**Who it is for**
- A university rehabilitation laboratory that trains people to walk again after a stroke or spinal injury. Two therapists now hold the patient up and move the legs by hand, and tire within minutes.
- Supervised research use. One machine a year.

**What it is**
- A treadmill gait trainer: a treadmill, a support for part of the body's weight, and powered orthoses that guide both legs.

**The user**
- Up to 100 kg, 1.65 to 1.80 m tall.

**Walking**
- Each foot's speed can be set separately, up to 1.9 m/s.
- Hip: 35° of flexion to 15° of extension. Knee: 0 to 75°.
- Hip and knee: 40 N m rated, 60 N m peak; 180°/s at the hip, 360°/s at the knee. A limb counts as 5 kg at the ankle.
- The legs must give way when the user resists.

**Support**
- Carries 1,000 N, and catches a user whose knees give way.
- Relief is set in steps of 10 kg or less, and stays even while the body rises 50 mm in a stride.
- Walking surface and handrails each carry 1,000 N.

**Room and supplies**
- 2.5 m wide, 3.0 m long, 2.9 m high. The floor may not be drilled.
- Walking surface at most 330 mm above the floor.
- At most 600 kg in all.
- One 230 V, 16 A socket, 2 kW. Laboratory air at 0.7 MPa.

**Safety**
- Emergency stops, to IEC 60947-5-1, in reach of the user, the therapist and the operator. They work without software.
- Fingers are kept out of the belt nips.

**Cost and making**
- Materials and bought parts: 30,000 euros.
- Built by the university's own machine and welding shop. There is no budget for moulds or dies, and two fitters do all the work.

The designer's answer:

**What the loads ask**

A limb that counts as 5 kg at the ankle cuff, 758 mm under the hip, asks 49 N × 0.758 m × sin 45° = 26 N m at full hip flexion. The orthosis's own leg adds about as much, so the 60 N m peak is a real demand. At the knee the peak is 60 N m × 6.3 rad/s = 380 W. The support must carry 1,000 N and also a fall. I estimate a hard catch at up to 4.2 kN, still to be tested.

**Legs that give way**

Geared motors could meet the torque, but four back-drivable units of this size would take too much of the 30,000 euros. Air is in the room. A cylinder that pulls 1,770 N at 0.5 MPa needs a bore of at least 67 mm. A braided rubber muscle does it from a 20 mm tube: with the braid at 22° it pulls 1,770 N at full length, swells to 42 mm and yields when pushed. Tube and braid are sold by the metre, so the shop makes only the ends.

Each leg gets three opposed pairs: across the hip, across the knee and across both. Two muscles therefore pull each joint each way. With the leg straight, the hip flexor has shortened by 4% and pulls about 1,530 N at 29 mm from the axis: 45 N m. The two-joint muscle adds about 27. The price is a torque that falls as a muscle shortens.

The muscles lie in planes 63 and 105 mm out from the links' middle, so that they can swell past each other, and they tilt the joints. If a fault fills all four at once, I estimate 490 N m. Over needle bearings 45 mm apart that is 10.9 kN, and with the direct pull about 14 kN, on bearings good for 19.6 kN. This sets the 20 mm hardened pin, the 42CrMo4 tongue and the 7075 fork. A 6 mm steel pin in a notch of the tongue stops the hip at 45° and −20° and the knee at 0 and 90°.

Links are square aluminium tubes with 25 mm bars inside, set in 10 mm steps by knobs. Thighs run from 400 to 460 mm.

**Holding the pelvis upright**

The hips must rise and fall without tipping. A vertical slide would need long rails and bearings that take the tilt. Two 300 mm arms, 350 mm apart, do it on four pins, and at 6° of lift they move the hips only 1.6 mm backward. The orthosis weighs about 320 N, or 96 N m on the arms. A gas spring of 760 N, 105 mm from the pivot, takes 80 N m, and a coil spring on a wire takes the rest. The arms travel from −7° to 38°. At the lower stop the leg's end clears the belt by 8 mm, which is why the shank is only 365 mm long.

**Even relief, and a catch**

A rope held by a winch alone would load and unload with every step. A spring's force would change with height. A weight stack pulls alike at every height. The harness hangs on two falls of the rope, so each 3.5 kg plate takes 69 N off the user. The stack can sink 128 mm, which lets the user rise 64. When he sinks 20 mm, the stack meets rubber buffers and the rope holds him. On the way it trips a fall switch. With 500 N in the rope, the hand winch asks 500 N × 40 mm / 3.8 / 210 mm = 25 N at the crank, before friction.

**A stand that needs no bolts in the floor**

Ballast behind the mast would eat the 600 kg. Instead the base runs forward under the treadmill. The user hangs 175 mm behind the front feet, inside the footprint. The treadmill stands on 120 mm blocks, high enough to pass over the 50 mm base tubes, and still keeps its surface at 300 mm. The base rails have 5 mm walls. A hard catch bends each with 4,200 N × 890 mm / 2 = 1,870 N m, and 1,870 N m / 11,800 mm³ = 158 MPa; with 3 mm walls it would be 236, the yield of their S235.

The jib is 76.1 × 5 mm tube in S355. Its weakest section is the 25 mm rope hole in the bend: about 890 N m / 13,200 mm³ = 67 MPa, and 283 in a hard catch. A 4 mm wall would then come to 340, near yield. The spreader, 30 × 6 mm tube, sees 500 N × 191 mm / 2,300 mm³ = 41.5 MPa.

**Two belts under one deck**

Separate foot speeds mean two belts, 315 mm wide, each with a 0.75 kW motor and 24:60 toothed pulleys. At 1,400 rpm the 65 mm rollers run the belt at 1.9 m/s. A user with all his weight on one belt drags 1,000 N × 0.2 = 200 N, or 6.5 N m at the roller, where 12 N m is rated. The belts are endless, so the axles lie in keepers that are open at the top: deck, rollers and belts go in and come out as one.

**Making one**

With no dies, every piece that the shop makes starts as stock. The stand and the treadmill frame are sawn tube, welded. Covers, hood and cabinet are cut by laser and bent. Joints and blocks are milled, and rollers, sheaves and muscle ends turned. Motors, inverters, winch, regulators, bearings and the gas spring are bought from catalogues.

**Air, wires and stopping**

Twelve regulators sit on one manifold beside the mast. A pressure reducer behind the air inlet is locked at 0.6 MPa, and a relief valve on the manifold opens at 0.65. The regulators' 6 mm tubes arch over to combs on the pelvis frame, with slack for the arms' travel, and those for the knee muscles loop outside the thighs. Motor cables leave under the hood and run along the floor to the cabinet.

The safety relay's two channels run in series through three stop buttons (console, right handrail, pelvis bar), the fall switch and both inverters' fault contacts. When they open, the dump valve and regulators lose 24 V and vent the muscles, and a contactor cuts the inverters off at once. The belts run down on friction: to brake them through the inverters would rely on firmware.

**Building and servicing it**

Base, mast, weights and jib come first, then winch and valve box, treadmill, arms and pelvis frame, legs from the hip down, harness and cabinet. A muscle comes off with two pins and one air tube; a pin that it shares frees its neighbour's end too. Each is leak-tested before it is hung.

**Check against the brief**

- User: height met. At 1.80 m the hips need about 979 mm over the belt; the top bracket position gives 920 and the arms rise the other 59. Girth: met with three vests. One alone closes only from 890 to 1,040 mm round, so many users near 100 kg, and slim ones, need another. A vest cut 150 mm smaller and one cut 150 mm larger come with the machine, and the three close from 740 to 1,190 mm.
- 1,000 N support: met. Hard catch: met on the estimated 4.2 kN, which is to be tested. The jib's rope hole then sees 283 MPa of its 355, and the base rails 158 of their 235. Rope and hooks take 2.1 kN each. That is 214 kg, so winch and hooks are rated 250 kg.
- Relief: steps (7 kg) and travel (64 mm of rise) met. Evenness is missed, and to be tested: at one step a second the stack swings ±50 mm, and 0.05 m × (6.28/s)² = 2 m/s² changes the relief by 20%. Faster steps are worse. Will the laboratory accept this, or must an air cylinder replace the stack?
- Joint range: met. The stops give the hip 45° and −20° for the 35° and −15° asked, and the knee 0 to 90° for 75°.
- Torque: by estimate 65 N m or more at the hip and 89 at the knee at mid-range, which meets 40. The hip's peak of 60 isn't shown: 8% is too little on an estimate, and a muscle's pull has to be measured. Missed at the ends: the hip falls to 55 N m and the knee to 32, and only 15 are left to bring the hip back from full flexion, where the leg's weight helps. Will the laboratory accept these ends? Stronger muscles would need larger bearings.
- Joint speed: to be tested; it hangs on the flow of the regulators, and of the one reducer that feeds all twelve.
- Giving way: the muscles yield by nature, but how far is still open; stiffness to be worked out and tested.
- Belt speed: met, 1.9 m/s, each foot separately.
- Walking surface, 1,000 N: met for strength. Between cushions 732 mm apart the 24 mm deck bends with 1,000 N × 732 mm / 4 = 183 N m. If only 300 mm of its length bears that, it sees 183 N m / 28,800 mm³ = 6.4 MPa, and common plywood breaks at 20 or more. How far its six rubber cushions sink, with most of the load on one of them, is to be tested.
- Handrails: met, downward and sideways, with 38 × 4 mm tube in S355. Downward, the weakest place is the hole for the stop button's lead, 340 mm from the right rail's rear post: 1,000 N × 340 × 790 / 1,130 mm / 2,640 mm³ = 90 MPa. Sideways, the load is worst beside one post: 1,000 N × 857 mm / 3,290 mm³ = 260 MPa. Tube of 32 × 2 mm would come near yield even halfway between the posts, with 500 N × 857 mm / 1,330 mm³ = 322 MPa, and beside one post it would bend.
- Room: met, about 2.26 × 2.72 × 2.63 m, surface at 300 mm, no holes in the floor.
- Mass: met. The pieces add up to about 525 kg.
- Supplies: met. Belt friction takes 200 N × 1.9 m/s = 380 W and the 24 V supply at most 150 W; starting peaks are to be measured. The muscles need 0.5 of the 0.7 MPa. At the full 0.7, a fault would load the joints' bearings with 14 kN × 0.7 / 0.5 = 19.6 kN, their limit. The reducer's 0.6 makes that 14 kN × 0.6 / 0.5 = 16.8 kN, and leaves the regulators the 0.1 MPa that they need over their 0.5. Should the reducer fail, the relief valve keeps it to 14 kN × 0.65 / 0.5 = 18.2 kN. That is only 7% under the limit, so the estimated 14 kN must first be worked out in full.
- Stops: met, in reach (260 mm outside the orthosis's right hip joint, on the bar behind him, and on the console) and without software. Venting and the contactor need none, and the belts run down on friction; stopping time to be tested. If it is too long, the motors need spring-applied brakes, which aren't in the model. For IEC 60947-5-1 the makers' certificates are still needed.
- Fingers: open. The tail gap is 6 mm and the front is enclosed, but the 16 mm between the belts admits a 12 mm finger to the tail rollers, and needs a guard there; to be tried with a test finger.
- Cost: not costed. Muscles by the metre, stock tube and catalogue drives serve it. A priced parts list is due before release.
- Two fitters: whether they can lift each welded frame is to be worked out from its mass.

Two limits I accept: the pelvis frame doesn't turn and the ankle has no drive, only an elastic foot lifter. An empty toe loop may brush the belt; each shank has a peg for hanging up its lifter, and whether the loop then clears is to be tried.

Two changes wait for the laboratory's answers on relief and torque: an air cylinder in place of the stack, and stronger muscles with larger bearings. The model below has neither, and of the three vests it shows only the middle one. Those answers hold up its release, and so do the test of the catch and the points left open above.

design.py (build123d, millimetres) builds the pieces and their assembly, and ends with product, the parts list, where each made piece names the folder of its shop programs. Its other words: bodies: what moves as one, the first standing still; joins: how the copies of a body hold; joints: a tree, each at 0 in the pose drawn; stops: copies that meet at the end of a range; loops: pins that close a linkage; couples: gears, screws, belts and cables; followers: pushed along until they touch; springs: their two ends; cables: drawn only; order: each copy with the way it comes from, and how far; show: about six seconds of the product at work; carries: the load of its use; yearly: how many are made in a year; spec: the ratings, loads, sizes and flows of such a product; drives: what moves each axis; tools: tool points with their payload. Part 1 of 7:

FILE: design.py
"""AIRGAIT: a split-belt treadmill, a weight-support stand and two leg orthoses driven by braided pneumatic muscles.

+x is the user's left, +y points back to the mast, and x = 0 is the middle of the treadmill.
"""
import math
from contextlib import contextmanager

from build123d import *


X, Y, Z = Vector(1, 0, 0), Vector(0, 1, 0), Vector(0, 0, 1)
UP, DOWN = (Align.CENTER, Align.CENTER, Align.MIN), (Align.CENTER, Align.CENTER, Align.MAX)
SIDES = {"left": 1, "right": -1}
PITCH = {3: 0.5, 4: 0.7, 5: 0.8, 6: 1, 8: 1.25, 10: 1.5, 12: 1.75, 16: 2}  # ISO metric coarse
CLEAR = {3: 3.4, 4: 4.5, 5: 5.5, 6: 6.6, 8: 9, 10: 11, 12: 13.5}  # ISO 273, medium
GLAND_HOLE = 16.3  # for an M16 x 1.5 cable gland

# Base of the stand
BASE_TUBE, BASE_WALL, BASE_RAIL_WALL, BASE_Z = 50, 3, 5, 107
BASE_X, OUTRIGGER_X, OUTRIGGER_END = 375, 1000, 1050
BASE_FRONT, BASE_MIDDLE, BASE_REAR = -25, 520, 1310
BUSH_D, FOOT_D, FOOT_PAD_H = 25, 145, 20
BEAM_W = 100
FLANGE, FLANGE_T, SEAT_T, FLANGE_BOLTS = 220, 12, 15, 180
SEAT_Z = BASE_Z + BASE_TUBE / 2

# Mast
MAST, MAST_WALL, MAST_Y, MAST_TOP, MAST_CAP_T = 140, 6, 1040, 1650, 10
MAST_Z = SEAT_Z + SEAT_T + FLANGE_T
WINDOW_W, WINDOW_H, WINDOW_Z = 88, 110, 250
FACE_T, FACE_Z, FACE_SCREW_X = 10, 200, 56
FACE_SCREW_Z = (1625, 1520, 1290, 1170, 230)
FACE_Y = MAST_Y - MAST / 2 - FACE_T
FACE_LOCK = (20, 1608)
NECK, NECK_WALL, NECK_H = 100, 5, 40
SOCKET_D, SOCKET_Z, SOCKET_TOP = 88.9, 1420, 1720
SOCKET_BORE = 77
NECK_SHIFT = (Y - X) * ((NECK - SOCKET_D) / 2 - NECK_WALL)  # the two walls that take the clamp bolts lie against the socket
JIB_LOCK_Z = 1704
GUIDE_Y, GUIDE_Z, GUIDE_L, GUIDE_D, GUIDE_CHEEK_T = 1055, 1610, 60, 24, 12
GUIDE_TURN, LEAD_TILT = 34, 8  # guide sheave and lead sheave are set in the planes of their rope

# Jib, hoop and blocks
JIB_D, JIB_WALL, JIB_R, JIB_FOOT, JIB_Z, JIB_END = 76.1, 5, 200, 1440, 2585, 165
ROPE_D, ROPE_HOLE, ROPE_HOLE_ANGLE, GUIDE_SCREW_IN = 3.2, 25, 58, 6  # wire rope 7 x 19, which breaks at 8.9 kN and carries 0.5
ROLLER_AXLE_Z, TIP_Y, CHEEK_T = 2545, 107, 5
ROLLER_R, SHEAVE_R, SMALL_R = 41, 31, 19  # to the middle of the rope
ROLLER_W, SHEAVE_W, SMALL_W, AXLE_SLEEVE_D = 75, 34, 16, 16
LEAD_W, LEAD_HUB, TAPER_W, TAPER_T = 24, 2, 22, 3  # the lead sheave leans between DIN 435 taper washers
SHEAVE_RIM, GROOVE_D, GROOVE_FLARE = 4, 3.5, 20
SHEAVE_BEARING, SHEAVE_BORE = (15, 28, 7), 24  # 6902, in the three sheaves that turn at every step
GUARD_D, GUARD_Z = 25, 2350
HOOP_R, HOOP_ROD, HOOP_Y, HOOP_Z, SPOKE_ANGLE = 265, 8, 1130, 1765, 26
COLLAR_L, COLLAR_WALL = 80, 6.35
COLLAR_SCREWS = (45, 135)  # their angles
COLLAR_SHIFT = (SOCKET_BORE - JIB_D) / 2
BLOCK_Y, LONG_BLOCK_Y = 308, 790
BOSS_H, BLOCK_W, BLOCK_T, BLOCK_HEAD_T, BLOCK_DROP, LONG_BLOCK_DROP = 25, 50, 4, 12, 64, 150

# Weight stack
STACK_Y, STACK_DEPTH = 1190, 160
YOKE_T, YOKE_WEB, YOKE_SPAN, YOKE_H, YOKE_LOW, YOKE_HIGH = 4, 180, 270, 135, 343, 1425
UPRIGHT_X, UPRIGHT_LEG, UPRIGHT_T, UPRIGHT_LOW, UPRIGHT_HIGH = 145, 40, 3, 450, 1310
UPRIGHT_CAP_T, UPRIGHT_SCREW = 6, (-10, -28)
UPRIGHT_SIDE_SCREWS = [(0, 45, z - (UPRIGHT_LOW + UPRIGHT_HIGH) / 2) for z in (475, 995)]
WEIGHT_L, WEIGHT_W, WEIGHT_T, WEIGHTS, WEIGHTS_LIFTED = 200, 100, 24, 16, 5  # faced, so that their holes keep the pitch of the stem
SELECTOR_D, SELECTOR_HOLE = 10, 12
STACK_ROD_D, STACK_ROD_X, STEM_D, STEM_HEAD, BUFFER_H = 16, 62, 20, 40, 50
STACK_GAP, STACK_RISE = 130, 40  # the stack meets its upper buffers, and the rope holds the user, when he has sunk 20
BUFFER_D, STOP_FOOT_T = 45, 4
STACK_Z = YOKE_LOW + YOKE_T + BUFFER_H
STACK_TOP = STACK_Z + WEIGHTS * WEIGHT_T + STACK_GAP

# Winch
SHELF_T, SHELF_Z, SHELF_H, SHELF_L, SHELF_W = 6, 862, 166, 145, 130
SHELF_BOLTS = [(y, z) for y in (-45, 45) for z in (50, 145)]
WINCH_X, WINCH_BOLTS = 135, [(x, y) for x in (-25, 25) for y in (-52, 52)]
DRUM_Z, DRUM_R, DRUM_FLANGE = 105, 40, 125
WINCH_MODULE, DRUM_TEETH, PINION_TEETH, PINION_AT = 1.25, 76, 20, (36, -48)
CRANK_R, CRANK_HUB, CRANK_X, CRANK_ANGLE = 210, 98, 128, 23

# Spreader and harness
LIFT_Y, LIFT_RANGE = 150, (-180, 420)
SPREADER_D, SPREADER_WALL, SPREADER_R, SPREADER_ANGLE, SPREADER_Z = 30, 6, 1150, 14, 2180  # it yields at 8 kN; catching a user of 100 kg asks 4.2 at most
RUNNER_Z, FALL_ANGLE = SPREADER_Z + SPREADER_D / 2 + SHEAVE_R + SHEAVE_RIM + 1.5, 190
EYE_ANGLE, EYE_DROP, EYE_HOLE = 10.5, 16, 12
HOOK_WIRE, HOOK_SMALL, HOOK_LARGE, HOOK_CENTRES = 8, 7, 12, 51
RING_BORE, RING_WIRE = 60, 6
WEBBING_W, WEBBING_T, STRAP_TILT = 45, 2, 8
VEST_W, VEST_D, VEST_R, VEST_T, VEST_Y = 330, 230, 50, 2, 125
WAIST_Z, WAIST_H, CHEST_Z, CHEST_H = 1320, 110, 1432, 72
BUCKLE_X, BUCKLE_WIRE, BAND_NOTCH, BAND_TAIL_X, TAPE_X = 14, 4.5, 10, 112, (28, 78)  # the girth is set from 890 to 1040
STRAP_TAIL = (-490, 250, 5)  # where it leaves its strap, its length, and its outward lean
LEG_LOOP_X, LEG_LOOP_Z, LEG_SEAM, LEG_BUCKLE_Z = 92, 1070, 80, 1240

# Parallelogram and pelvis frame
ARM_W, ARM_H, ARM_L, ARM_END = 40, 45, 300, 20
PIVOT_Y, UPPER_Z, LOWER_Z, ARM_RANGE = 920, 1410, 1060, (-7, 38)  # it rises 185, and the winch lifts 180
BUMPER_D, BUMPER_AT = 25, 80  # the upper stop meets the upper arm so far from its front pivot
HEEL_Y, HEEL_Z, HEEL_W, HEEL_T = 80, 50, 30, 25  # the block of the stop screw, from the lower front pivot
STOP_SCREW_L, STOP_PAD_R = 80, 10
PIN_D, LUG_T, LUG_X = 12, 8, 21.2
BRACKET_W, BRACKET_T, BRACKET_LOW, BRACKET_HIGH = 100, 8, -55, 100
BRACKET_SCREWS = [(x, z) for x in (-22, 22) for z in (-38, 42, 62, 82)]
HEIGHTS = (-40, 0, 40, 80)  # where brackets and perch can be screwed on: level arms then hold the hips 800 to 920 over the belts
GAS_X, GAS_Y, GAS_TOP, GAS_FOOT, GAS_NECK, GAS_BODY, GAS_EYE_T = 31, 815, 1365, 780, 31, 135, 9.6
PERCH, PERCH_WALL, PERCH_SCREWS = 40, 6, [(-28, 45), (28, 45)]
CROSS_Y, PELVIS_Z, CROSS, CROSS_WALL, CROSS_L = 330, 1245, 40, 6, 610
CLAMP, CLAMP_WALL, CLAMP_L = 50, 4.8, 80
SIDE_ARM_W, SIDE_ARM_H, SIDE_ARM_WALL = 25, 40, 4
COMB_Y, COMB_T, COMB_H = 270, 15, 40
COMB_HOLES = [(x, z) for z in (32, 20, 8) for x in (29, 41, 53)]
PAD_W, PAD_H, PAD_FOAM, PAD_PLATE_T, PAD_STEM_L = 120, 110, 40, 8, 130
PAD_DEPTH, PAD_SLEEVE, PAD_KNOB_Y = 125, (280, 360), 295  # its face behind the hip joints, set from 95 to 145
NOSE, NOSE_PITCH, NOSE_SLOPE = (490, 1440), 42, 48  # the relief wire's pin goes one hole down for each step that the brackets go up
WIRE_ANCHOR, TURNBUCKLE_L, TURNBUCKLE_LEAN = (-26, -63), 215, 14
SPRING_D, SPRING_WIRE, SPRING_L, SPRING_FREE, SPRING_COILS, SPRING_START = 25, 2, 330, 125, 42, 80
WIRE_LINK, WIRE_LINK_AT, FERRULES_AT, REAR_FERRULE_AT = (55, 20, 4), 132, (70, 180), 90  # over the relief spring, and over the turnbuckle

# Legs. In a link's own frame x points outward, z up the link, and its upper joint lies at the origin
HIP_X, HIP_Y, HIP_Z, THIGH_L = 235, 75, 1140, 430
SHANK_L = 365  # so short that it clears the belt with the parallelogram on its stop
POSE = {"left": (13, 0), "right": (-14, 15)}  # flexion of hip and knee
HIP_RANGE, KNEE_RANGE = (-20, 45), (0, 90)  # flexion at the stops
SWING = KNEE_RANGE[1] / 2  # between the stop holes of a fork
FORK_W, FORK_D, FORK_SLOT, FORK_R, FORK_H, FORK_THROAT = 62, 40, 28.5, 26, 56, 28
JOINT_PIN_D, CUP_D, CUP_L, THRUST_D, THRUST_T = 20, 26, 16, 32, 1.5  # needle bearing HK2016
PIN_FLAT, PIN_FLAT_L = 9, 8
HOLDER_D, HOLDER_T, MAGNET_D, MAGNET_SUNK = 12, 4, 6, 1
FORK_BORE = CUP_D - 0.03  # R7
STOP_D, STOP_L, STOP_R, COVER_T, COVER_BORE, COVER_SCREW_Y = 6, 60, 20.5, 3, 10, 20
TONGUE_T, TONGUE_L = 25.1, 106
LINK_START = 32  # from a joint's axis to the bar or sleeve next to it
SLEEVE, SLEEVE_WALL, BAR, BAR_R = 38, 6.35, 25, 4
FORK_SCREW_Z = (39, 50)
INDEX_HOLE, INDEX_PITCH = 6.1, 10
POST_SLEEVE, POST_KNOB = (62, 160), 105
THIGH_SLEEVE_END, THIGH_BAR_START, THIGH_KNOB = 285, 155, 255
SHANK_SLEEVE_END, SHANK_BAR_START, SHANK_KNOB = 305, 160, 225
SADDLE_W, SADDLE_L, SADDLE_T, SADDLE_LIP, SADDLE_GRIP, SADDLE_SCREW_Z = 50, 72, 21, 4, 19, 29
DEEP_W, DEEP_OFFSET, DEEP_WALL = 28, 38, 6
DOWEL_D, DOWEL_L = 8, 24
ROD_D, ROD_Z, ROD_END, LOCK_D, LOCK_HOLE = 14, 17, 2, 5, 5.1
ROD_X, DEEP_X = 30, 84  # rods under the muscles on the thigh, and between their two planes at hip post and shank
TOP_RODS, NEAR_RODS, MIDDLE_RODS = 113, 68, 245  # blocks over the hip; under hip and knee; under the hip
SLIDER_T, SLIDER_W, LONG_SLIDER_W, SLIDER_BACK = 20, 22, 40, 27
SLIDER_PIN, SLIDER_SLOPE = (30, -50), 30  # a long slider's pin: toward the link, and away from its rods
TOP_SET, UPPER_SET, MIDDLE_SET, SHANK_FRONT_SET, SHANK_REAR_SET = 60, 102, 50, 62, 28  # sliders from the link's middle
MUSCLE_D, BLADDER_D, BARB_D, FERRULE_T = 22, 20, 17, 1.5
BRAID_T = (MUSCLE_D - BLADDER_D) / 2
MUSCLE_SLACK, MUSCLE_FULL = 1.5, 42  # how far a vented muscle bulges; its diameter under pressure, shortened by a quarter
BRAID_ANGLE, MUSCLE_TAPER = 22, 20
# Tube and braid between the connectors, left and right alike: 1 to 2 more than the longest span that the stops of hip and knee allow
MUSCLE_L = {"hip flexor": 234, "hip extensor": 240, "knee extensor": 278, "knee flexor": 274, "rectus": 371, "hamstring": 360}
VENTED = {"left knee extensor": 270, "left rectus": 225}
EYE_T, EYE_END, PORT_Z, FLAT_END, BARB_START, BARB_END = 12, 11, 19, 26, 37, 48
THROAT_D, THROAT_START, THROAT_END, BEAD_START = 16, 28, 33, 35
TAKE_UP, TAKE_UP_D, TAKE_UP_L = 30, 10, 90  # the eye of a muscle that crosses the knee slides so far either way, on a shank with a row of holes
TAKE_UP_NECK = 15  # the hamstring's eye is so much longer, so that its ball lock pin clears the short slider at the shortest thigh
TAKE_UP_HOLE = 5.7  # so wide that the pin finds it unseen; a muscle's 1,770 N give 75 MPa beside it
TAKE_UP_FACE, TAKE_UP_PIN_Z, TAKE_UP_FLATS, QUILL_D, QUILL_END = 12, 20, 20, 14, 100
INNER_PLANE, OUTER_PLANE = (DEEP_X + s * MUSCLE_FULL / 2 for s in (-1, 1))  # of the one-joint and of the two-joint muscles
CUFF_X, SHELL_T, BAND_T, CUFF_FLAT, CUFF_SCREW_Z, CUFF_SINK = 120, 4, 5, 30, 10, 11.2
# cuffs: radius over the band, height, and distance under the joint
CUFFS = {"Thigh": (91, 125, 172), "Knee": (78, 70, 315), "Calf": (57, 80, 125), "Ankle": (48, 60, 328)}
TAPE_T, TAPE_W, THIGH_TAPE_W, LAP_END = 2, 50, 100, 10  # cuffs and toe loops lap half way round on hook tape
LIFTER_W, LIFTER_SEAM, LIFTER_BUCKLE, LIFTER_TAIL = 25, 30, 80, 140  # from the calf cuff's middle up to the tab's end and down to its buckle
TOE_LOOP, TOE_LOOP_W, TOE_AHEAD = (75, 110), 38, 100  # it closes round a shoe of 260 to 380
SOLE_DOWN = 410  # under the knee; the lifter's tail lets it down to 540
HIP_PAD_D, HIP_PAD_T = 90, 15
IMU, IMU_DOWN = (40, 45, 55), 137

# Treadmill
BELT_Z, BELT_T, BELT_IN, BELT_OUT = 300, 2, 8, 323
ROLLER_IN, ROLLER_OUT, CROWN, CROWN_L = 6, 328, 0.3, 80  # the crown keeps each belt in the middle of its rollers
DRUM_D, DRUM_BORE, FRONT_Y, REAR_Y = 65, 46, -950, 610  # rollers
DRUM_BEARING = (25, 52, 15)  # 6205
AXLE_D, AXLE_Z = DRUM_BEARING[0], BELT_Z - BELT_T - DRUM_D / 2
SIDE_W, SIDE_H, SIDE_WALL, SIDE_X, SIDE_FRONT, SIDE_REAR = 40, 50, 5, 372, -1255, 716
SIDE_TOP = AXLE_Z - AXLE_D / 2
SIDE_LOW = SIDE_TOP - SIDE_H
TIE, TIE_L, TIE_Y, MIDDLE_TIE_Y, LEVELLER_X = 40, 900, (-980, 660), -200, 428
RISER, RISER_H, RISER_X = 140, 120, (408, 475)
RISER_SCREWS = [(x, y) for x in (-5, 30) for y in (-45, 0, 45)]
RISER_PIN, RISER_PIN_SUNK = (34, -21), 14  # it keeps a front foot from walking off its block
DECK_W, DECK_T, DECK_FRONT, DECK_REAR = 770, 24, -895, 565
GLIDE_T, DECK_SINK = 1, 12
CUSHION_X, CUSHION_Y, CUSHION_H = 366, (-800, -170, 430), 20
KEEPER_T, KEEPER_W, KEEPER_H, KEEPER_GAP = 10, 30, AXLE_D + 0.2, 40
KEEPER_CAP_T, KEEPER_CAP_L, KEEPER_CAP_END, KEEPER_SINK = 4, 74, 20, 11.2  # the caps go on when the axles lie in the frame
KEEPER_SCREWS = [(x, KEEPER_GAP + KEEPER_T / 2) for x in (-8, 8)]
ROLLER_SPACER_D, AXLE_LINK_T, STUD_START, STUD_L, LINK_POST_T, LINK_POST_TOP = 32, 4, 38, 60, 15, 279
TAIL_TAKE_UP, TAIL_LINK_L, LINK_BLOCK = 20, 72, 20  # each tail roller has an axle and two screws of its own
TAIL_ANGLE, TAIL_ANGLE_T, TAIL_ANGLE_W = (120, 80), 12, 60
TAIL_T, TAIL_GAP, TAIL_FRONT, TAIL_SCREW_Y = 3, 6, 668, 703
TAIL_RETURN, TAIL_ROOM = 25, 2  # the guard's lower flange passes so far under the welded and coated frame
TAIL_Z = SIDE_LOW + TAIL_ANGLE[1]
LIP_W, LIP_SCREW_X, LIP_SCREW_Y = 52, (-110, 0, 110), 688
RAIL_D, RAIL_WALL, RAIL_R, RAIL_X = 38, 4, 76, 430
RAIL_FRONT, RAIL_REAR, RAIL_KINK, RAIL_CORNER, RAIL_Z = -640, 490, 930, -520, 1110
POST_SOCKET_L, POST_SOCKET_W, RAIL_SET_Z, SKIRT_SCREW = 66, 66, 15, (18, 23)
SKIN_T, SKIRT_SHOULDER, SKIRT_FRONT, SKIRT_REAR = 1.5, 270, -890, 722
SKIRT_X = SIDE_X + SIDE_W / 2 + POST_SOCKET_L + SKIN_T
TREAD_IN = 330
# the side of the hood (y, z): top rear, top front, nose, bottom front, bottom rear, tail
HOOD_SIDE = [(-945, 375), (-1222, 375), (-1283, 255), (-1252, 189), (-905, 189), (-880, 250)]
HOOD_X, CAP_X, CAP_CHAMFER_X, CAP_CHAMFER = 382, 466, 40, 30
HOOD_LIP_Z, HOOD_TAIL_Z, HOOD_SCREW_X, HOOD_SCREW_UP = 207, 305, 360, 66
CAP_SCREW_X, TRAY_SCREW = 392, (368, 36)  # beside each of the hood's screws, and under it
CAP_TAB_Y, CAP_TAB_W, CAP_TAB_T, CAP_WALL_X, CAP_RIB_T = (-1225, -1042), 40, 10, 388, 4
NIP_Y, BAFFLE_W, BAFFLE_H, BAFFLE_L, BATTEN_H = -850, 30, 15, 44, 36
TRAY_X, TRAY_T, TRAY_FLANGE, LEDGE_W = 378, 4, 80, 26
HOOD_GLAND_X, HOOD_GLAND_UP = (28, -18, -62, -305), 28
STUB, STUB_X, STUB_Y, STUB_TOP = 30, 446, -1020, 495
MOTOR_X = 309
TOOTH_PITCH, MOTOR_TEETH, ROLLER_TEETH, BELT_TEETH, BELT_CENTRES = 5, 24, 60, 107, 159.93  # HTD 5M
PULLEY_X, PULLEY_W, PULLEY_BORE = 329, 20, 60
PULLEY_SEAT = PULLEY_BORE + 0.08  # a press fit in the H7 bore

# Belt motors
MOTOR_H = 80  # shaft height
MOTOR_A = 125  # foot holes' spacing across the shaft
MOTOR_B = 100  # foot holes' spacing along the shaft
MOTOR_C = 50  # shaft's shoulder to the first foot holes
MOTOR_K = 10  # foot holes
MOTOR_HA = 10  # foot thickness
MOTOR_D = 19  # shaft diameter
MOTOR_E = 40  # shaft length from its shoulder
MOTOR_F = 6  # key width
MOTOR_GA = 21.5  # shaft's underside to the key's top
MOTOR_KEY = 30  # key length
MOTOR_TAP = 6  # centre thread in the shaft's end
MOTOR_AC = 156  # housing diameter over the fins
MOTOR_LB = 237  # length behind the shaft's shoulder
MOTOR_AD = 124  # axis to the top of the terminal box
MOTOR_BOX = 98  # terminal box width and length

# Valve box
VALVE_W, VALVE_H, VALVE_D, VALVE_T, VALVE_BACK, VALVE_Z = 240, 850, 122, 4, 1107, 200
VALVE_X = -(MAST + VALVE_W) / 2
VALVE_BOLTS, VALVE_VENT_Z = [(1040, 330), (1040, 1000)], (520, 990)
VALVE_POSTS = [(x, z) for x in (-104, 104) for z in (-405, 405)] + [(104, 30)]
MANIFOLD_X, MANIFOLD_Z, MANIFOLD_W, MANIFOLD_T, MANIFOLD_BORE = -262, 370, 60, 25, 11.8
REGULATORS, REGULATOR_PITCH, REGULATOR, REGULATOR_H, REGULATOR_SCREW_X = 12, 48, 36, 80, 24
MANIFOLD_END = 48
REDUCER, REDUCER_H, REDUCER_PORT, REDUCER_Z, REDUCER_SCREW_X = (40, 44), 36, 18, 254, 12  # on the box's back, between air inlet and dump valve
O_RING, O_RING_SEAT = (7, 1.5), (10.2, 1.15)  # bore and cord; diameter and depth
MANIFOLD_L = 2 * MANIFOLD_END + (REGULATORS - 1) * REGULATOR_PITCH
TUBE_D, TUBE_X, TUBE_PITCH, TUBE_Y, LEAD_Y = 6, -194, 9, 1058, 1020
LEADS = 5
ARCH_Z = {"left": 1360, "right": 1300}  # tubes and leads rise so high over the box: their slack for the brackets' top height, with the parallelogram at its upper stop
BOARD_W, BOARD_H, BOARD_T, BOARD_AT = 130, 110, 1.6, (-160, 285)
BOARD_HOLES = [(x, y) for x in (-60, 60) for y in (-50, 50)]
BOARD_SOCKETS = [(-45 + 18 * (k % 6), 36 - 15 * (k // 6)) for k in range(REGULATORS + LEADS)]
BOARD_TRUNK, BOARD_DUMP, BOARD_SUPPLY = (-2, -38), (-45, -14), (-45, -38)

# Cabinet
CAB_W, CAB_D, CAB_TOP, CAB_X, CAB_Y = 390, 590, 1115, -968, 500
CAB_LIP, CAB_LID_T, DOOR_D, DOOR_PILOT, PLINTH_H = 30, 1.5, 21.5, 14, 100
DOOR_SCREWS = [(y, z) for y in (-279, 279) for z in (-430, 430)]
FAN, FAN_HOLE, FAN_SCREWS, FAN_Z, CAB_VENT_Z = 155, 120, 138, 936, 440
CAB_GLAND_X, CAB_GLAND_Z = [-1135 + 35 * k for k in range(9)], 150
STOP_GLAND_X = (CAB_GLAND_X[1], CAB_GLAND_X[4])  # these grip the 4 mm leads of the fall switch and of the station on the handrail
CHASSIS_W, CHASSIS_H, CHASSIS_T, CHASSIS_Z, CHASSIS_GAP, CHASSIS_POST_D = 480, 760, 6, 640, 20, 20
CHASSIS_SCREWS = [(x, y) for x in (-220, 220) for y in (-360, 360)]
# units on the chassis plate: width, height, depth, and their places
UNITS = {"Inverter": ((108, 128, 136), [(-130, -200), (0, -200)]), "Power supply": ((97, 159, 30), [(140, 10)]),
         "Contactor": ((45, 77, 86), [(-130, 10)]), "Safety relay": ((90, 100, 115), [(-20, 10)]),
         "Circuit breaker": ((36, 85, 70), [(140, -200)]), "Real-time computer": ((280, 170, 90), [(0, 230)])}
CONSOLE_W, CONSOLE_D, CONSOLE_LOW, CONSOLE_HIGH, CONSOLE_T, CONSOLE_X, CONSOLE_Y = 288, 205, 63, 133, 2, -941, 212
CONSOLE_SCREWS = [(x, y) for x in (-120, 120) for y in (16, CONSOLE_D - 16)]
SCREEN, SCREEN_HOLE, SCREEN_SCREWS, SCREEN_X = (175, 165), (145, 135), (160, 150), -42
CONSOLE_HATCH, HATCH_D, EARTH_AT, PLUG_AT = 140, 35, (190, -290), (CAB_GLAND_X[0], 1250, 18)
STOP_BUTTON_X, STOP_BUTTON_HOLE = 95, 22.3  # IEC 60947-5-1, 22 mm

# Stop stations: one at the user's right hand, and one on the pelvis bar for whoever stands at his left leg or at the winch
STATION_L, STATION_W, STATION_H, STATION_SCREW = 85, 40, 35, 33
RAIL_STATION, PELVIS_STATION_X, STATION_SHELF_T = (-495, 32), 110, 4
RAIL_LEAD_Y, RAIL_LEAD_HOLE = 150, 8  # the lead runs inside the handrail

# Fall switch, EN 50047, behind the column: the rising stack lifts its roller before it meets the buffers
SWITCH_W, SWITCH_H, SWITCH_D, SWITCH_HEAD, SWITCH_LEVER, SWITCH_ROLLER_D = 50, 55, 28, 26, 30, 18
SWITCH_DROOP, SWITCH_OVER = 45, 5  # its lever is clamped at this angle under level, and its shaft lies so far over the buffers' faces
SWITCH_SCREWS = [(x, 25) for x in (-20, 20)]
SWITCH_AT = Vector(-10, MAST_Y + (MAST + SWITCH_D) / 2, STACK_TOP + STACK_RISE + SWITCH_OVER)


# ---------------------------------------------------------------- Features, used inside BuildPart

def at(origin, z=Z, x=None):
    """The place whose own z and x point along those directions."""
    z = Vector(z).normalized()
    return Plane(origin=origin, z_dir=z, x_dir=x or (X if abs(z.X) < 1e-6 else Z.cross(z))).location


def polar(radius, degrees):
    return radius * math.cos(math.radians(degrees)), radius * math.sin(math.radians(degrees))


def box_tube(w, h, wall, r, length):
    """A length of rectangular tube along z; without a wall, of bar."""
    with BuildSketch() as section:
        RectangleRounded(w, h, r) if r else Rectangle(w, h)
        if wall and r > wall:
            RectangleRounded(w - 2 * wall, h - 2 * wall, r - wall, mode=Mode.SUBTRACT)
        elif wall:
            Rectangle(w - 2 * wall, h - 2 * wall, mode=Mode.SUBTRACT)
    extrude(section.sketch, amount=length)


def round_tube(d, bore, length):
    Cylinder(d / 2, length, align=UP)
    Cylinder(bore / 2, length, align=UP, mode=Mode.SUBTRACT)


def turned(*outline):
    """Revolves an outline of (radius, z) about z."""
    revolve(Face(Wire.make_polygon([(r, 0, z) for r, z in outline])), Axis.Z)


def swept(path, d, wall=0):
    with BuildSketch(Plane(path @ 0, z_dir=path % 0)) as section:
        Circle(d / 2)
        if wall:
            Circle(d / 2 - wall, mode=Mode.SUBTRACT)
    sweep(section.sketch, path)


def hexagon(across, z, height, mode=Mode.ADD):
    with BuildSketch(Plane.XY.offset(z)) as section:
        RegularPolygon(across / 2, 6, major_radius=False)
    extrude(section.sketch, amount=height, mode=mode)


def holes(mouths, way, d, depth):
    with Locations(*[at(mouth, way) for mouth in mouths]):
        Cylinder(d / 2, depth, align=UP, mode=Mode.SUBTRACT)


def blind_holes(mouths, way, d, depth):
    """Holes that end in the drill's point."""
    holes(mouths, way, d, depth)
    with Locations(*[at(Vector(mouth) + way * depth, way) for mouth in mouths]):
        Cone(d / 2, 0, 0.3 * d, align=UP, mode=Mode.SUBTRACT)


def tapped_holes(mouths, way, d, depth):
    """Blind threads, drilled three pitches deeper."""
    holes(mouths, way, d, depth)
    blind_holes(mouths, way, d - PITCH[d], depth + 3 * PITCH[d])


def vents(place, length, count, t):
    with BuildSketch(place) as slots:
        with GridLocations(0, 10, 1, count):
            SlotOverall(length, 4)
    extrude(slots.sketch, amount=t, mode=Mode.SUBTRACT)


def plate(plane, corners, t):
    extrude(plane * Face(Wire.make_polygon(corners)), amount=t, dir=plane.z_dir)


def fold(plane, a, b, angle, t, r):
    """Bends sheet up along its edge from a to b. Returns the flange's plane: x runs from b to a, y away from the bend."""
    a, b = plane.from_local_coords(a), plane.from_local_coords(b)
    along, normal = (a - b).normalized(), plane.z_dir
    axis = Axis(b + normal * (t + r), along)
    revolve(Face(Wire.make_polygon([a, b, b + normal * t, a + normal * t])), axis, angle)
    normal = normal.rotate(Axis((0, 0, 0), along), angle)
    return Plane(axis.position - normal * (t + r), x_dir=along, z_dir=normal)


def tray(w, h, depth, t):
    """A panel on z = 0 with four flanges bent up at a radius of one thickness."""
    corners = [(sx * (w / 2 - 2 * t), sy * (h / 2 - 2 * t)) for sx, sy in ((-1, -1), (1, -1), (1, 1), (-1, 1))]
    plate(Plane.XY, corners, t)
    for a, b in zip(corners, corners[1:] + corners[:1]):
        length = math.dist(a, b)
        plate(fold(Plane.XY, a, b, 90, t, t), [(0, 0), (length, 0), (length, depth - 2 * t), (0, depth - 2 * t)], t)


def beside(line, distance, closed=False):
    """The polyline that runs at that distance to the left of a polyline."""
    line = [Vector(p) for p in line]
    normals = [Z.cross(b - a).normalized() for a, b in zip(line, line[1:] + line[:closed])]
    pairs = zip(normals[-1:] + normals, normals) if closed else zip(normals[:1] + normals, normals + normals[-1:])
    return [p + (m + n) * (distance / (1 + m.dot(n))) for p, (m, n) in zip(line, pairs)]


def bent_strip(line, t, r, width, plane=Plane.XY):
    """Sheet that lies to the left of a polyline, bent at its corners with the inside radius r (or a list of them), and centred on the plane."""
    right, left = [Vector(p) for p in line], beside(line, t)
    with BuildSketch(plane) as section:
        Polygon(*right, *left[::-1], align=None)
        for k, inside in enumerate(r if isinstance(r, list) else [r] * (len(line) - 2), 1):
            turns_left = (right[k] - right[k - 1]).cross(right[k + 1] - right[k]).Z > 0
            for corner, radius in zip((left[k], right[k]) if turns_left else (right[k], left[k]), (inside, inside + t)):
                fillet(section.vertices().sort_by_distance(corner)[0], radius)
    extrude(section.sketch.moved(Location(plane.z_dir * (-width / 2))), amount=width, dir=plane.z_dir)


def wrap(w, d, t, width):
    """A strap that goes one and a half times round a limb. Its ends lap on the side toward -x, with room for hook tape between them."""
    x, y, r, ply = w / 2, d / 2, (w - CUFF_FLAT) / 2 - t, t + TAPE_T
    line = [(LAP_END, y - ply), (ply - x, y - ply), (ply - x, -y), (x, -y), (x, y), (-x, y), (-x, -y - ply), (LAP_END, -y - ply)]
    bent_strip(line, t, [r - ply] * 2 + [r] * 4, width)


def wrap_tape(w, d, t, width):
    """Hook and loop, closed, in the lap of such a strap."""
    x, y, r = w / 2 - t, d / 2, (w - CUFF_FLAT) / 2 - t
    bent_strip([(LAP_END, y - t), (-x, y - t), (-x, -y - TAPE_T), (LAP_END, -y - TAPE_T)], TAPE_T, r - TAPE_T, width)


def sheave(rope_r, width, hub=0, balls=False):
    """hub: how far that stands out of each face. balls: with seats for two bearings, instead of a plain bore."""
    r, half, floor = rope_r + SHEAVE_RIM, width / 2, Vector(rope_r + (GROOVE_D - ROPE_D) / 2, 0)
    bore = SHEAVE_BEARING[1] / 2 - 0.04 if balls else AXLE_SLEEVE_D / 2 + 0.1
    side = [(r, half - 1), (r - 1, half), *[(TAPER_W / 2, half + z) for z in (0, hub) if hub], (bore + 0.5, half + hub), (bore, half + hub - 0.5)]
    if balls:
        side += [(x, half - SHEAVE_BEARING[2]) for x in (bore, SHEAVE_BORE / 2)]
    turned(*side, *[(x, -z) for x, z in side[::-1]])
    foot = floor + polar(GROOVE_D / 2, 90 + GROOVE_FLARE)
    flank = [foot, foot + polar(2 * SHEAVE_RIM, GROOVE_FLARE)]
    with BuildSketch(Plane.XZ) as groove:
        with BuildLine():
            walls = Polyline(*flank, *[(p.X, -p.Y) for p in flank[::-1]])
            ThreePointArc(walls @ 1, floor - X * GROOVE_D / 2, walls @ 0)
        make_face()
    revolve(groove.sketch, Axis.Z, mode=Mode.SUBTRACT)


def headed_pin(grip):
    """A 12 mm pin with its head under z = 0, and the groove for a DIN 471 circlip beyond the grip."""
    r = PIN_D / 2 - 0.02
    turned((0, -4), (8, -4), (9, -3), (9, 0), (r, 0), (r, grip), (5.7, grip), (5.7, grip + 1.1), (r, grip + 1.1), (r, grip + 2.6), (r - 0.5, grip + 3.1), (0, grip + 3.1))


def spur_gear(teeth, plane, width, turn):
    pitch_r = WINCH_MODULE * teeth / 2
    base_r = pitch_r * math.cos(math.radians(20))
    involute = lambda r: math.degrees(math.tan(a := math.acos(min(base_r / r, 1))) - a)
    flank = [(r, 82 / teeth + involute(pitch_r) - involute(r)) for r in (pitch_r + k * WINCH_MODULE for k in (-1.25, -0.4, 0.3, 1))]
    tooth = [(r, -half) for r, half in flank] + flank[::-1]
    plate(plane, [polar(r, turn + 360 * k / teeth + half) for k in range(teeth) for r, half in tooth], width)


def bearing_ring(sizes, outer):
    bore, outside, width = sizes
    split = bore + 0.32 * (outside - bore)
    round_tube(outside, split + 0.1, width) if outer else round_tube(split, bore, width)


# ---------------------------------------------------------------- Stand

def make_base_cross_tube():
    start = -BASE_X - BASE_TUBE / 2
    with BuildPart() as tube:
        box_tube(BASE_TUBE, BASE_TUBE, BASE_WALL, 5, OUTRIGGER_END - start)
        holes([(0, BASE_TUBE / 2, x - start) for x in (-BASE_X, BASE_X, OUTRIGGER_X)], -Y, BUSH_D, BASE_TUBE)
    return tube.part


def make_base_rail():
    with BuildPart() as tube:
        box_tube(BASE_TUBE, BASE_TUBE, BASE_RAIL_WALL, 5, BASE_REAR - BASE_FRONT - BASE_TUBE)
        holes([(0, BASE_TUBE / 2, BASE_MIDDLE - BASE_FRONT - BASE_TUBE / 2)], -Y, BUSH_D, BASE_TUBE)
    return tube.part


def make_mast_beam():
    with BuildPart() as tube:
        box_tube(BEAM_W, BASE_TUBE, 5, 8, 2 * BASE_X - BASE_TUBE)
        holes([(0, -BASE_TUBE / 2, BEAM_W)], Y, 4.5, 5)  # vent
    return tube.part


def threaded_bush(length):
    r = BUSH_D / 2 - 0.1
    with BuildPart() as bush:
        turned((8, 0), (r - 1, 0), (r, 1), (r, length - 1), (r - 1, length), (8, length))
    return bush.part


def make_foot_bush():
    return threaded_bush(BASE_TUBE)


def flange(t, hole):
    with BuildPart() as part:
        box_tube(FLANGE, FLANGE, 0, 12, t)
        with GridLocations(FLANGE_BOLTS, FLANGE_BOLTS, 2, 2):
            Hole(hole / 2)
    return part.part


def make_mast_seat():
    return flange(SEAT_T, 12)


def make_mast_flange():
    return flange(FLANGE_T, CLEAR[12])


def make_mast_column():
    half = MAST / 2
    with BuildPart() as column:
        box_tube(MAST, MAST, MAST_WALL, 8, MAST_TOP - MAST_CAP_T - MAST_Z)
        with BuildSketch(Plane.YZ.offset(half)):
            with Locations((0, WINDOW_Z - MAST_Z)):
                RectangleRounded(WINDOW_W, WINDOW_H, 6)
        extrude(amount=-MAST_WALL, mode=Mode.SUBTRACT)
        holes([(s * FACE_SCREW_X, -half, z - MAST_Z) for s in (-1, 1) for z in FACE_SCREW_Z], Y, 6, MAST_WALL)
        holes([(FACE_LOCK[0], -half, FACE_LOCK[1] - MAST_Z)], Y, 6.2, MAST_WALL)
        holes([(half, y, SHELF_Z + z - MAST_Z) for y, z in SHELF_BOLTS], -X, 6, MAST_WALL)
        holes([(-half, y - MAST_Y, z - MAST_Z) for y, z in VALVE_BOLTS], X, 6, MAST_WALL)
        holes([(SWITCH_AT.X + x, half, SWITCH_AT.Z + z - MAST_Z) for x, z in SWITCH_SCREWS], -Y, 4, MAST_WALL)
    return column.part


def make_mast_cap():
    with BuildPart() as cap:
        box_tube(MAST, MAST, 0, 8, MAST_CAP_T)
        Hole(SOCKET_D / 2 + 0.1)
    return cap.part


def make_mast_neck():
    with BuildPart() as neck:
        box_tube(NECK, NECK, NECK_WALL, 8, NECK_H)
        for way in (-X, Y):
            holes([Z * NECK_H / 2 - NECK_SHIFT], -way, 10, NECK)
    return neck.part


def make_jib_socket():
    with BuildPart() as socket:
        round_tube(SOCKET_D, SOCKET_BORE, SOCKET_TOP - SOCKET_Z)
        for way in (-X, Y):  # clamp bolts
            holes([Z * (MAST_TOP + NECK_H / 2 - SOCKET_Z) - way * SOCKET_D / 2], way, 10, 10)
        holes([(SOCKET_D / 2, 0, JIB_LOCK_Z - SOCKET_Z)], -X, 12, 10)
    return socket.part


def bracket_holes(heights):
    return {(x, pivot + z + up) for pivot, pattern in ((UPPER_Z, BRACKET_SCREWS), (LOWER_Z, BRACKET_SCREWS), (GAS_FOOT, PERCH_SCREWS)) for x, z in pattern for up in heights}


def make_face_plate():
    with BuildPart() as face:
        with BuildSketch():
            with Locations((0, (MAST_TOP - FACE_Z) / 2)):
                RectangleRounded(MAST, MAST_TOP - FACE_Z, 3)
        extrude(amount=FACE_T)
        holes([(s * FACE_SCREW_X, z - FACE_Z) for s in (-1, 1) for z in FACE_SCREW_Z], Z, CLEAR[6], FACE_T)
        holes([(x, z - FACE_Z) for x, z in sorted(bracket_holes(HEIGHTS))], Z, 8, FACE_T)
        holes([(FACE_LOCK[0], FACE_LOCK[1] - FACE_Z)], Z, 12, FACE_T)
    return face.part


def make_guide_boss(mitred=True):
    r = GUIDE_D / 2
    end = GUIDE_L + r * math.tan(math.radians(GUIDE_TURN))
    with BuildPart() as boss:
        turned((0, 0), (19, 0), (20, 1), (20, 44), (19, 45), (r, 45), (r, end), (0, end))
        if mitred:
            split(bisect_by=Plane(Z * GUIDE_L, z_dir=Z.rotate(Axis.Y, -GUIDE_TURN)), keep=Keep.BOTTOM)
    return boss.part


KEEPER_AT = (SMALL_R + SHEAVE_RIM + 0.5 + HOOP_ROD / 2, 0)


def make_guide_cheek():
    with BuildPart() as cheek:
        with BuildSketch():
            Circle(18)
            SlotCenterPoint((KEEPER_AT[0] / 2, 0), KEEPER_AT, 2 * HOOP_ROD)
        extrude(amount=GUIDE_CHEEK_T)
        Hole(5)
    return cheek.part


def make_winch_shelf():
    with BuildPart() as shelf:
        bent_strip([(0, SHELF_H), (0, 0), (SHELF_L, 0)], SHELF_T, 8, SHELF_W, Plane.XZ)
        holes([(0, y, z) for y, z in SHELF_BOLTS], X, CLEAR[6], SHELF_T)
        holes([(WINCH_X - MAST / 2 + x, y, 0) for x, y in WINCH_BOLTS], Z, CLEAR[8], SHELF_T)
    return shelf.part


def make_jib():
    rise = JIB_Z - JIB_FOOT
    outward = Vector(0, *polar(1, ROPE_HOLE_ANGLE))
    with BuildPart() as jib:
        with BuildLine(Plane.YZ) as path:
            FilletPolyline((0, 0), (0, rise), (JIB_END - MAST_Y, rise), radius=JIB_R)
        swept(path.wire(), JIB_D, JIB_WALL)
        holes([Vector(0, -JIB_R, rise - JIB_R) + outward * (JIB_R + JIB_D / 2 + 1)], -outward, ROPE_HOLE, 12)
        holes([(JIB_D / 2, 0, JIB_LOCK_Z - JIB_FOOT)], -X, 6.2, 6)
        holes([(0, JIB_END + GUIDE_SCREW_IN - MAST_Y, rise - JIB_D / 2)], Z, 4, 6)  # for the screw that pins the rope guide
    return jib.part


def make_rope_guide():
    r = JIB_D / 2 - JIB_WALL - 0.2
    with BuildPart() as guide:
        turned((5, -10), (JIB_D / 2 - 1, -10), (JIB_D / 2 - 1, 0), (r, 0), (r, 11), (r - 1, 12), (5, 12), (4, 11), (4, -9))
        blind_holes([(0, r, GUIDE_SCREW_IN)], -Y, CLEAR[4], 10)
    return guide.part


def make_rope_keeper():
    with BuildPart() as keeper:
        Cylinder(HOOP_ROD / 2, SMALL_W + 1)
    return keeper.part


def make_tip_cheek():
    with BuildPart() as cheek:
        with BuildSketch() as outline:
            Polygon((-55, -45), (60, -45), (150, 25), (150, 60), (-55, 60), align=None)
            fillet(outline.vertices().group_by(Axis.X)[0].sort_by(Axis.Y)[0], 45)
            fillet(outline.vertices().group_by(Axis.Y)[-1], 12)
            Circle(CLEAR[10] / 2, mode=Mode.SUBTRACT)
        extrude(amount=CHEEK_T)
    return cheek.part


def make_rear_cheek():
    low = GUARD_Z - ROLLER_AXLE_Z
    with BuildPart() as cheek:
        with BuildSketch() as outline:
            Polygon((-120, low), (60, low), (60, 55), (-70, 55), (-150, -45), align=None)
            fillet(outline.vertices().group_by(Axis.Y)[-1].sort_by(Axis.X)[-1], 50)
            Circle(CLEAR[10] / 2, mode=Mode.SUBTRACT)
        extrude(amount=CHEEK_T)
    return cheek.part


def make_guard_plate():
    with BuildPart() as part:
        Box(JIB_D, 48, CHEEK_T, align=UP)
        Hole(16.1)
    return part.part


def make_guard_bush():
    bore = GUARD_D / 2 + 0.2
    with BuildPart() as bush:
        turned((bore + 1, -14), (19, -14), (20, -13), (20, 0), (16, 0), (16, CHEEK_T + 2), (15, CHEEK_T + 3), (4, CHEEK_T + 3), (4, 0), (bore, 0), (bore, -13))
    return bush.part


def make_rope_guard():
    with BuildPart() as tube:
        round_tube(GUARD_D, GUARD_D - 4, GUARD_Z - YOKE_HIGH)
    return tube.part


def make_jib_collar():
    with BuildPart() as collar:
        round_tube(SOCKET_D, SOCKET_BORE, COLLAR_L)
        for angle in COLLAR_SCREWS:
            holes([Z * COLLAR_L / 2], polar(1, angle), 6, SOCKET_D)
    return collar.part


def make_hoop():
    with BuildPart() as hoop:
        with BuildLine() as path:
            CenterArc((0, 0), HOOP_R, 0, 359.8)
        swept(path.wire(), HOOP_ROD)
    return hoop.part


def make_hoop_spoke():
    along, across = polar(HOOP_Y - MAST_Y - COLLAR_SHIFT, SPOKE_ANGLE)
    length = math.sqrt((HOOP_R - HOOP_ROD / 2) ** 2 - (across + HOOP_ROD / 2) ** 2) - along - SOCKET_D / 2
    with BuildPart() as spoke:
        Cylinder(HOOP_ROD / 2, length, align=UP)
    return spoke.part


def tapped_boss(d):
    with BuildPart() as boss:
        turned((d / 2, 0), (11.5, 0), (12, 0.5), (12, BOSS_H), (d / 2, BOSS_H))
    return boss.part


def make_block_boss():
    return tapped_boss(10)


def make_plunger_boss():
    return tapped_boss(12)


def make_block_head():
    with BuildPart() as head:
        Box(SHEAVE_W + 1, BLOCK_W, BLOCK_HEAD_T, align=UP)
        Hole(CLEAR[10] / 2)
    return head.part


def block_cheek(width, *drops):
    with BuildPart() as cheek:
        with BuildSketch():
            Rectangle(width, drops[-1], align=(Align.CENTER, Align.MAX))
            with Locations((0, -drops[-1])):
                Circle(width / 2)
        extrude(amount=BLOCK_T)
        holes([(0, -drop) for drop in drops], Z, CLEAR[10], BLOCK_T)
    return cheek.part


def make_block_cheek():
    return block_cheek(BLOCK_W, BLOCK_DROP)


LEAD_RISE = (SHEAVE_W + 1 + BLOCK_T) / 2 * math.tan(math.radians(LEAD_TILT))


def make_long_block_cheek():
    return block_cheek(BLOCK_W, BLOCK_DROP - LEAD_RISE, LONG_BLOCK_DROP)


def make_far_block_cheek():
    return block_cheek(BLOCK_W, BLOCK_DROP + LEAD_RISE, LONG_BLOCK_DROP)


def make_runner_cheek():
    """Coped to the spreader's middle, and welded half way round it."""
    with BuildPart() as cheek:
        add(block_cheek(BLOCK_W, RUNNER_Z - SPREADER_Z))
        holes([(0, 0)], Z, SPREADER_D + 0.1, BLOCK_T)
    return cheek.part


def make_rope_roller():
    with BuildPart() as roller:
        sheave(ROLLER_R, ROLLER_W, balls=True)
    return roller.part


def make_sheave():
    with BuildPart() as wheel:
        sheave(SHEAVE_R, SHEAVE_W)
    return wheel.part


def make_lead_sheave():
    with BuildPart() as wheel:
        sheave(SHEAVE_R, LEAD_W, LEAD_HUB)
    return wheel.part


def make_running_sheave():  # as large as the other sheaves that the rope wraps
    with BuildPart() as wheel:
        sheave(SHEAVE_R, SMALL_W, balls=True)
    return wheel.part


def make_small_sheave():
    with BuildPart() as wheel:
        sheave(SMALL_R, SMALL_W)
    return wheel.part


def axle_sleeve(length):
    with BuildPart() as sleeve:
        round_tube(AXLE_SLEEVE_D, 10.2, length)
    return sleeve.part


def bearing_sleeve(length, width):
    """Its shoulders stand between the inner rings of a sheave of that width."""
    seat, step = SHEAVE_BEARING[0] / 2, (length - width) / 2 + SHEAVE_BEARING[2]
    end = [(5.1, 0), (seat - 0.3, 0), (seat, 0.3), (seat, step), (seat + 1.5, step)]
    with BuildPart() as sleeve:
        turned(*end, *[(r, length - z) for r, z in end[::-1]])
    return sleeve.part


def make_roller_sleeve():
    return bearing_sleeve(JIB_D, ROLLER_W)


def make_runner_sleeve():
    return bearing_sleeve(SMALL_W + 1, SMALL_W)


def along_lead_axle(x):
    return x / math.cos(math.radians(LEAD_TILT))


def make_lead_sleeve():
    return axle_sleeve(along_lead_axle(SHEAVE_W + 1 - 2 * TAPER_T))


def make_block_sleeve():
    return axle_sleeve(SHEAVE_W + 1)


def make_twin_sleeve():
    r, end = AXLE_SLEEVE_D / 2, SHEAVE_W + 1
    with BuildPart() as sleeve:
        turned((5.1, 0), (r, 0), (r, end / 2 - 1), (r + 2, end / 2 - 1), (r + 2, end / 2 + 1), (r, end / 2 + 1), (r, end), (5.1, end))
    return sleeve.part


def make_short_sleeve():
    return axle_sleeve(SMALL_W + 1)


def make_stack_yoke():
    x, y, rise = YOKE_WEB / 2, STACK_DEPTH / 2 - 2 * YOKE_T, YOKE_H - 2 * YOKE_T
    flare = (YOKE_SPAN - YOKE_WEB) / 2
    with BuildPart() as yoke:
        Box(2 * x, 2 * y, YOKE_T, align=UP)
        for s in (-1, 1):
            side = fold(Plane.XY, (s * x, s * y), (-s * x, s * y), 90, YOKE_T, YOKE_T)
            plate(side, [(0, 0), (YOKE_WEB, 0), (YOKE_WEB + flare, rise - 20), (YOKE_WEB + flare, rise), (-flare, rise), (-flare, rise - 20)], YOKE_T)
        holes([(k * STACK_ROD_X, 0) for k in (-1, 0, 1)], Z, STACK_ROD_D + 0.3, YOKE_T)
    return yoke.part

def make_stack_upright():
    y = STACK_DEPTH / 2 - YOKE_T
    with BuildPart() as upright:
        bent_strip([(-UPRIGHT_LEG, -y), (0, -y), (0, y), (-UPRIGHT_LEG, y)], UPRIGHT_T, UPRIGHT_T, UPRIGHT_HIGH - UPRIGHT_LOW)
        holes(UPRIGHT_SIDE_SCREWS, -X, 4, UPRIGHT_T)
    return upright.part


def make_upright_cap():
    with BuildPart() as cap:
        with BuildSketch():
            with Locations((-(UPRIGHT_LEG + UPRIGHT_T) / 2, 0)):
                RectangleRounded(UPRIGHT_LEG - UPRIGHT_T, STACK_DEPTH - 2 * (YOKE_T + UPRIGHT_T) - 1, UPRIGHT_T + 1)
        extrude(amount=UPRIGHT_CAP_T)
        holes([UPRIGHT_SCREW], Z, 8, UPRIGHT_CAP_T)
    return cap.part


def make_stack_rod():
    length = YOKE_HIGH - YOKE_LOW
    with BuildPart() as rod:
        Cylinder(STACK_ROD_D / 2, length, align=UP)
        tapped_holes([(0, 0, 0)], Z, 8, 20)
        tapped_holes([(0, 0, length)], -Z, 8, 20)
    return rod.part


STOP_FOOT_Z = STACK_TOP + STACK_RISE + BUFFER_H


def make_stack_stop():
    with BuildPart() as stop:
        round_tube(GUARD_D, GUARD_D - 6, YOKE_HIGH - YOKE_T - STOP_FOOT_Z - STOP_FOOT_T)
    return stop.part


def make_stop_foot():
    with BuildPart() as foot:
        round_tube(BUFFER_D, STACK_ROD_D + 1, STOP_FOOT_T)
    return foot.part


def make_stack_buffer():
    with BuildPart() as buffer:
        round_tube(BUFFER_D, STACK_ROD_D + 1, BUFFER_H)
    return buffer.part


def make_weight_plate(allowance=0):
    t = WEIGHT_T + 2 * allowance
    with BuildPart() as weight:
        with BuildSketch(Plane.XY.offset(-allowance)):
            RectangleRounded(WEIGHT_L, WEIGHT_W, 12)
        extrude(amount=t)
        holes([(s * STACK_ROD_X, 0, -allowance) for s in (-1, 1)], Z, STACK_ROD_D + 0.5, t)
        holes([Z * -allowance], Z, STEM_D + 1, t)
        holes([(0, WEIGHT_W / 2, WEIGHT_T / 2)], -Y, SELECTOR_HOLE, WEIGHT_W)
    return weight.part


def make_selector_stem():
    length = WEIGHTS * WEIGHT_T + STEM_HEAD
    with BuildPart() as stem:
        turned((0, 0), (STEM_D / 2 - 3, 0), (STEM_D / 2, 5), (STEM_D / 2, length), (0, length))
        holes([(0, STEM_D / 2, (k + 0.5) * WEIGHT_T) for k in range(WEIGHTS)], -Y, SELECTOR_HOLE, STEM_D)
        tapped_holes([(0, 0, length)], -Z, 10, 20)
    return stem.part


# ---------------------------------------------------------------- Spreader and harness

def make_spreader():
    with BuildPart() as spreader:
        with BuildLine(Plane.XZ) as path:
            CenterArc((0, -SPREADER_R), SPREADER_R, 90 - SPREADER_ANGLE, 2 * SPREADER_ANGLE)
        swept(path.wire(), SPREADER_D, SPREADER_WALL)
    return spreader.part


def make_spreader_eye():
    with BuildPart() as eye:
        with BuildSketch():
            Rectangle(34, 3, align=(Align.CENTER, Align.MAX))
            Polygon((-17, -3), (-11, -EYE_DROP), (11, -EYE_DROP), (17, -3), align=None)
            with Locations((0, -EYE_DROP)):
                Circle(11)
                Circle(EYE_HOLE / 2, mode=Mode.SUBTRACT)
        extrude(amount=BLOCK_T)
    return eye.part


EYE_RADIUS = SPREADER_R - SPREADER_D / 2 - 0.13 - EYE_DROP
HOOK_X = polar(EYE_RADIUS, EYE_ANGLE)[1]
HOOK_Z = SPREADER_Z - SPREADER_R + polar(EYE_RADIUS, EYE_ANGLE)[0] - EYE_HOLE / 2 - HOOK_SMALL + 0.35
RING_Z = HOOK_Z - HOOK_CENTRES - HOOK_LARGE - RING_BORE / 2 + 0.05
# a shoulder strap's inner face (y, z from the ring): up the front, through the ring, down the back
STRAP_FRONT, STRAP_BACK = VEST_Y - VEST_D / 2 - LIFT_Y, VEST_Y + VEST_D / 2 - LIFT_Y
RISER_LINE, PLY_GAP = [(-62, -300), (0, -58)], 0.8  # where both plies run together
STRAP_LINE = [(STRAP_FRONT, -700), (STRAP_FRONT, -480), (-122, -390), *beside(RISER_LINE, PLY_GAP / 2), (-6, -42), (-6, -19.7), (6, -19.7), (6, -42),
              *beside(RISER_LINE[::-1], PLY_GAP / 2), (45, -390), (STRAP_BACK, -480), (STRAP_BACK, -700)]


def make_shoulder_strap():
    with BuildPart() as strap:
        bent_strip(STRAP_LINE, WEBBING_T, 4, WEBBING_W, Plane.YZ)
    return strap.part


def make_strap_tail():  # the spare length of a shoulder strap, drawn from where it hangs free
    with BuildPart() as tail:
        Box(WEBBING_W, STRAP_TAIL[1], WEBBING_T, align=(Align.CENTER, Align.MAX, Align.MIN))
    return tail.part
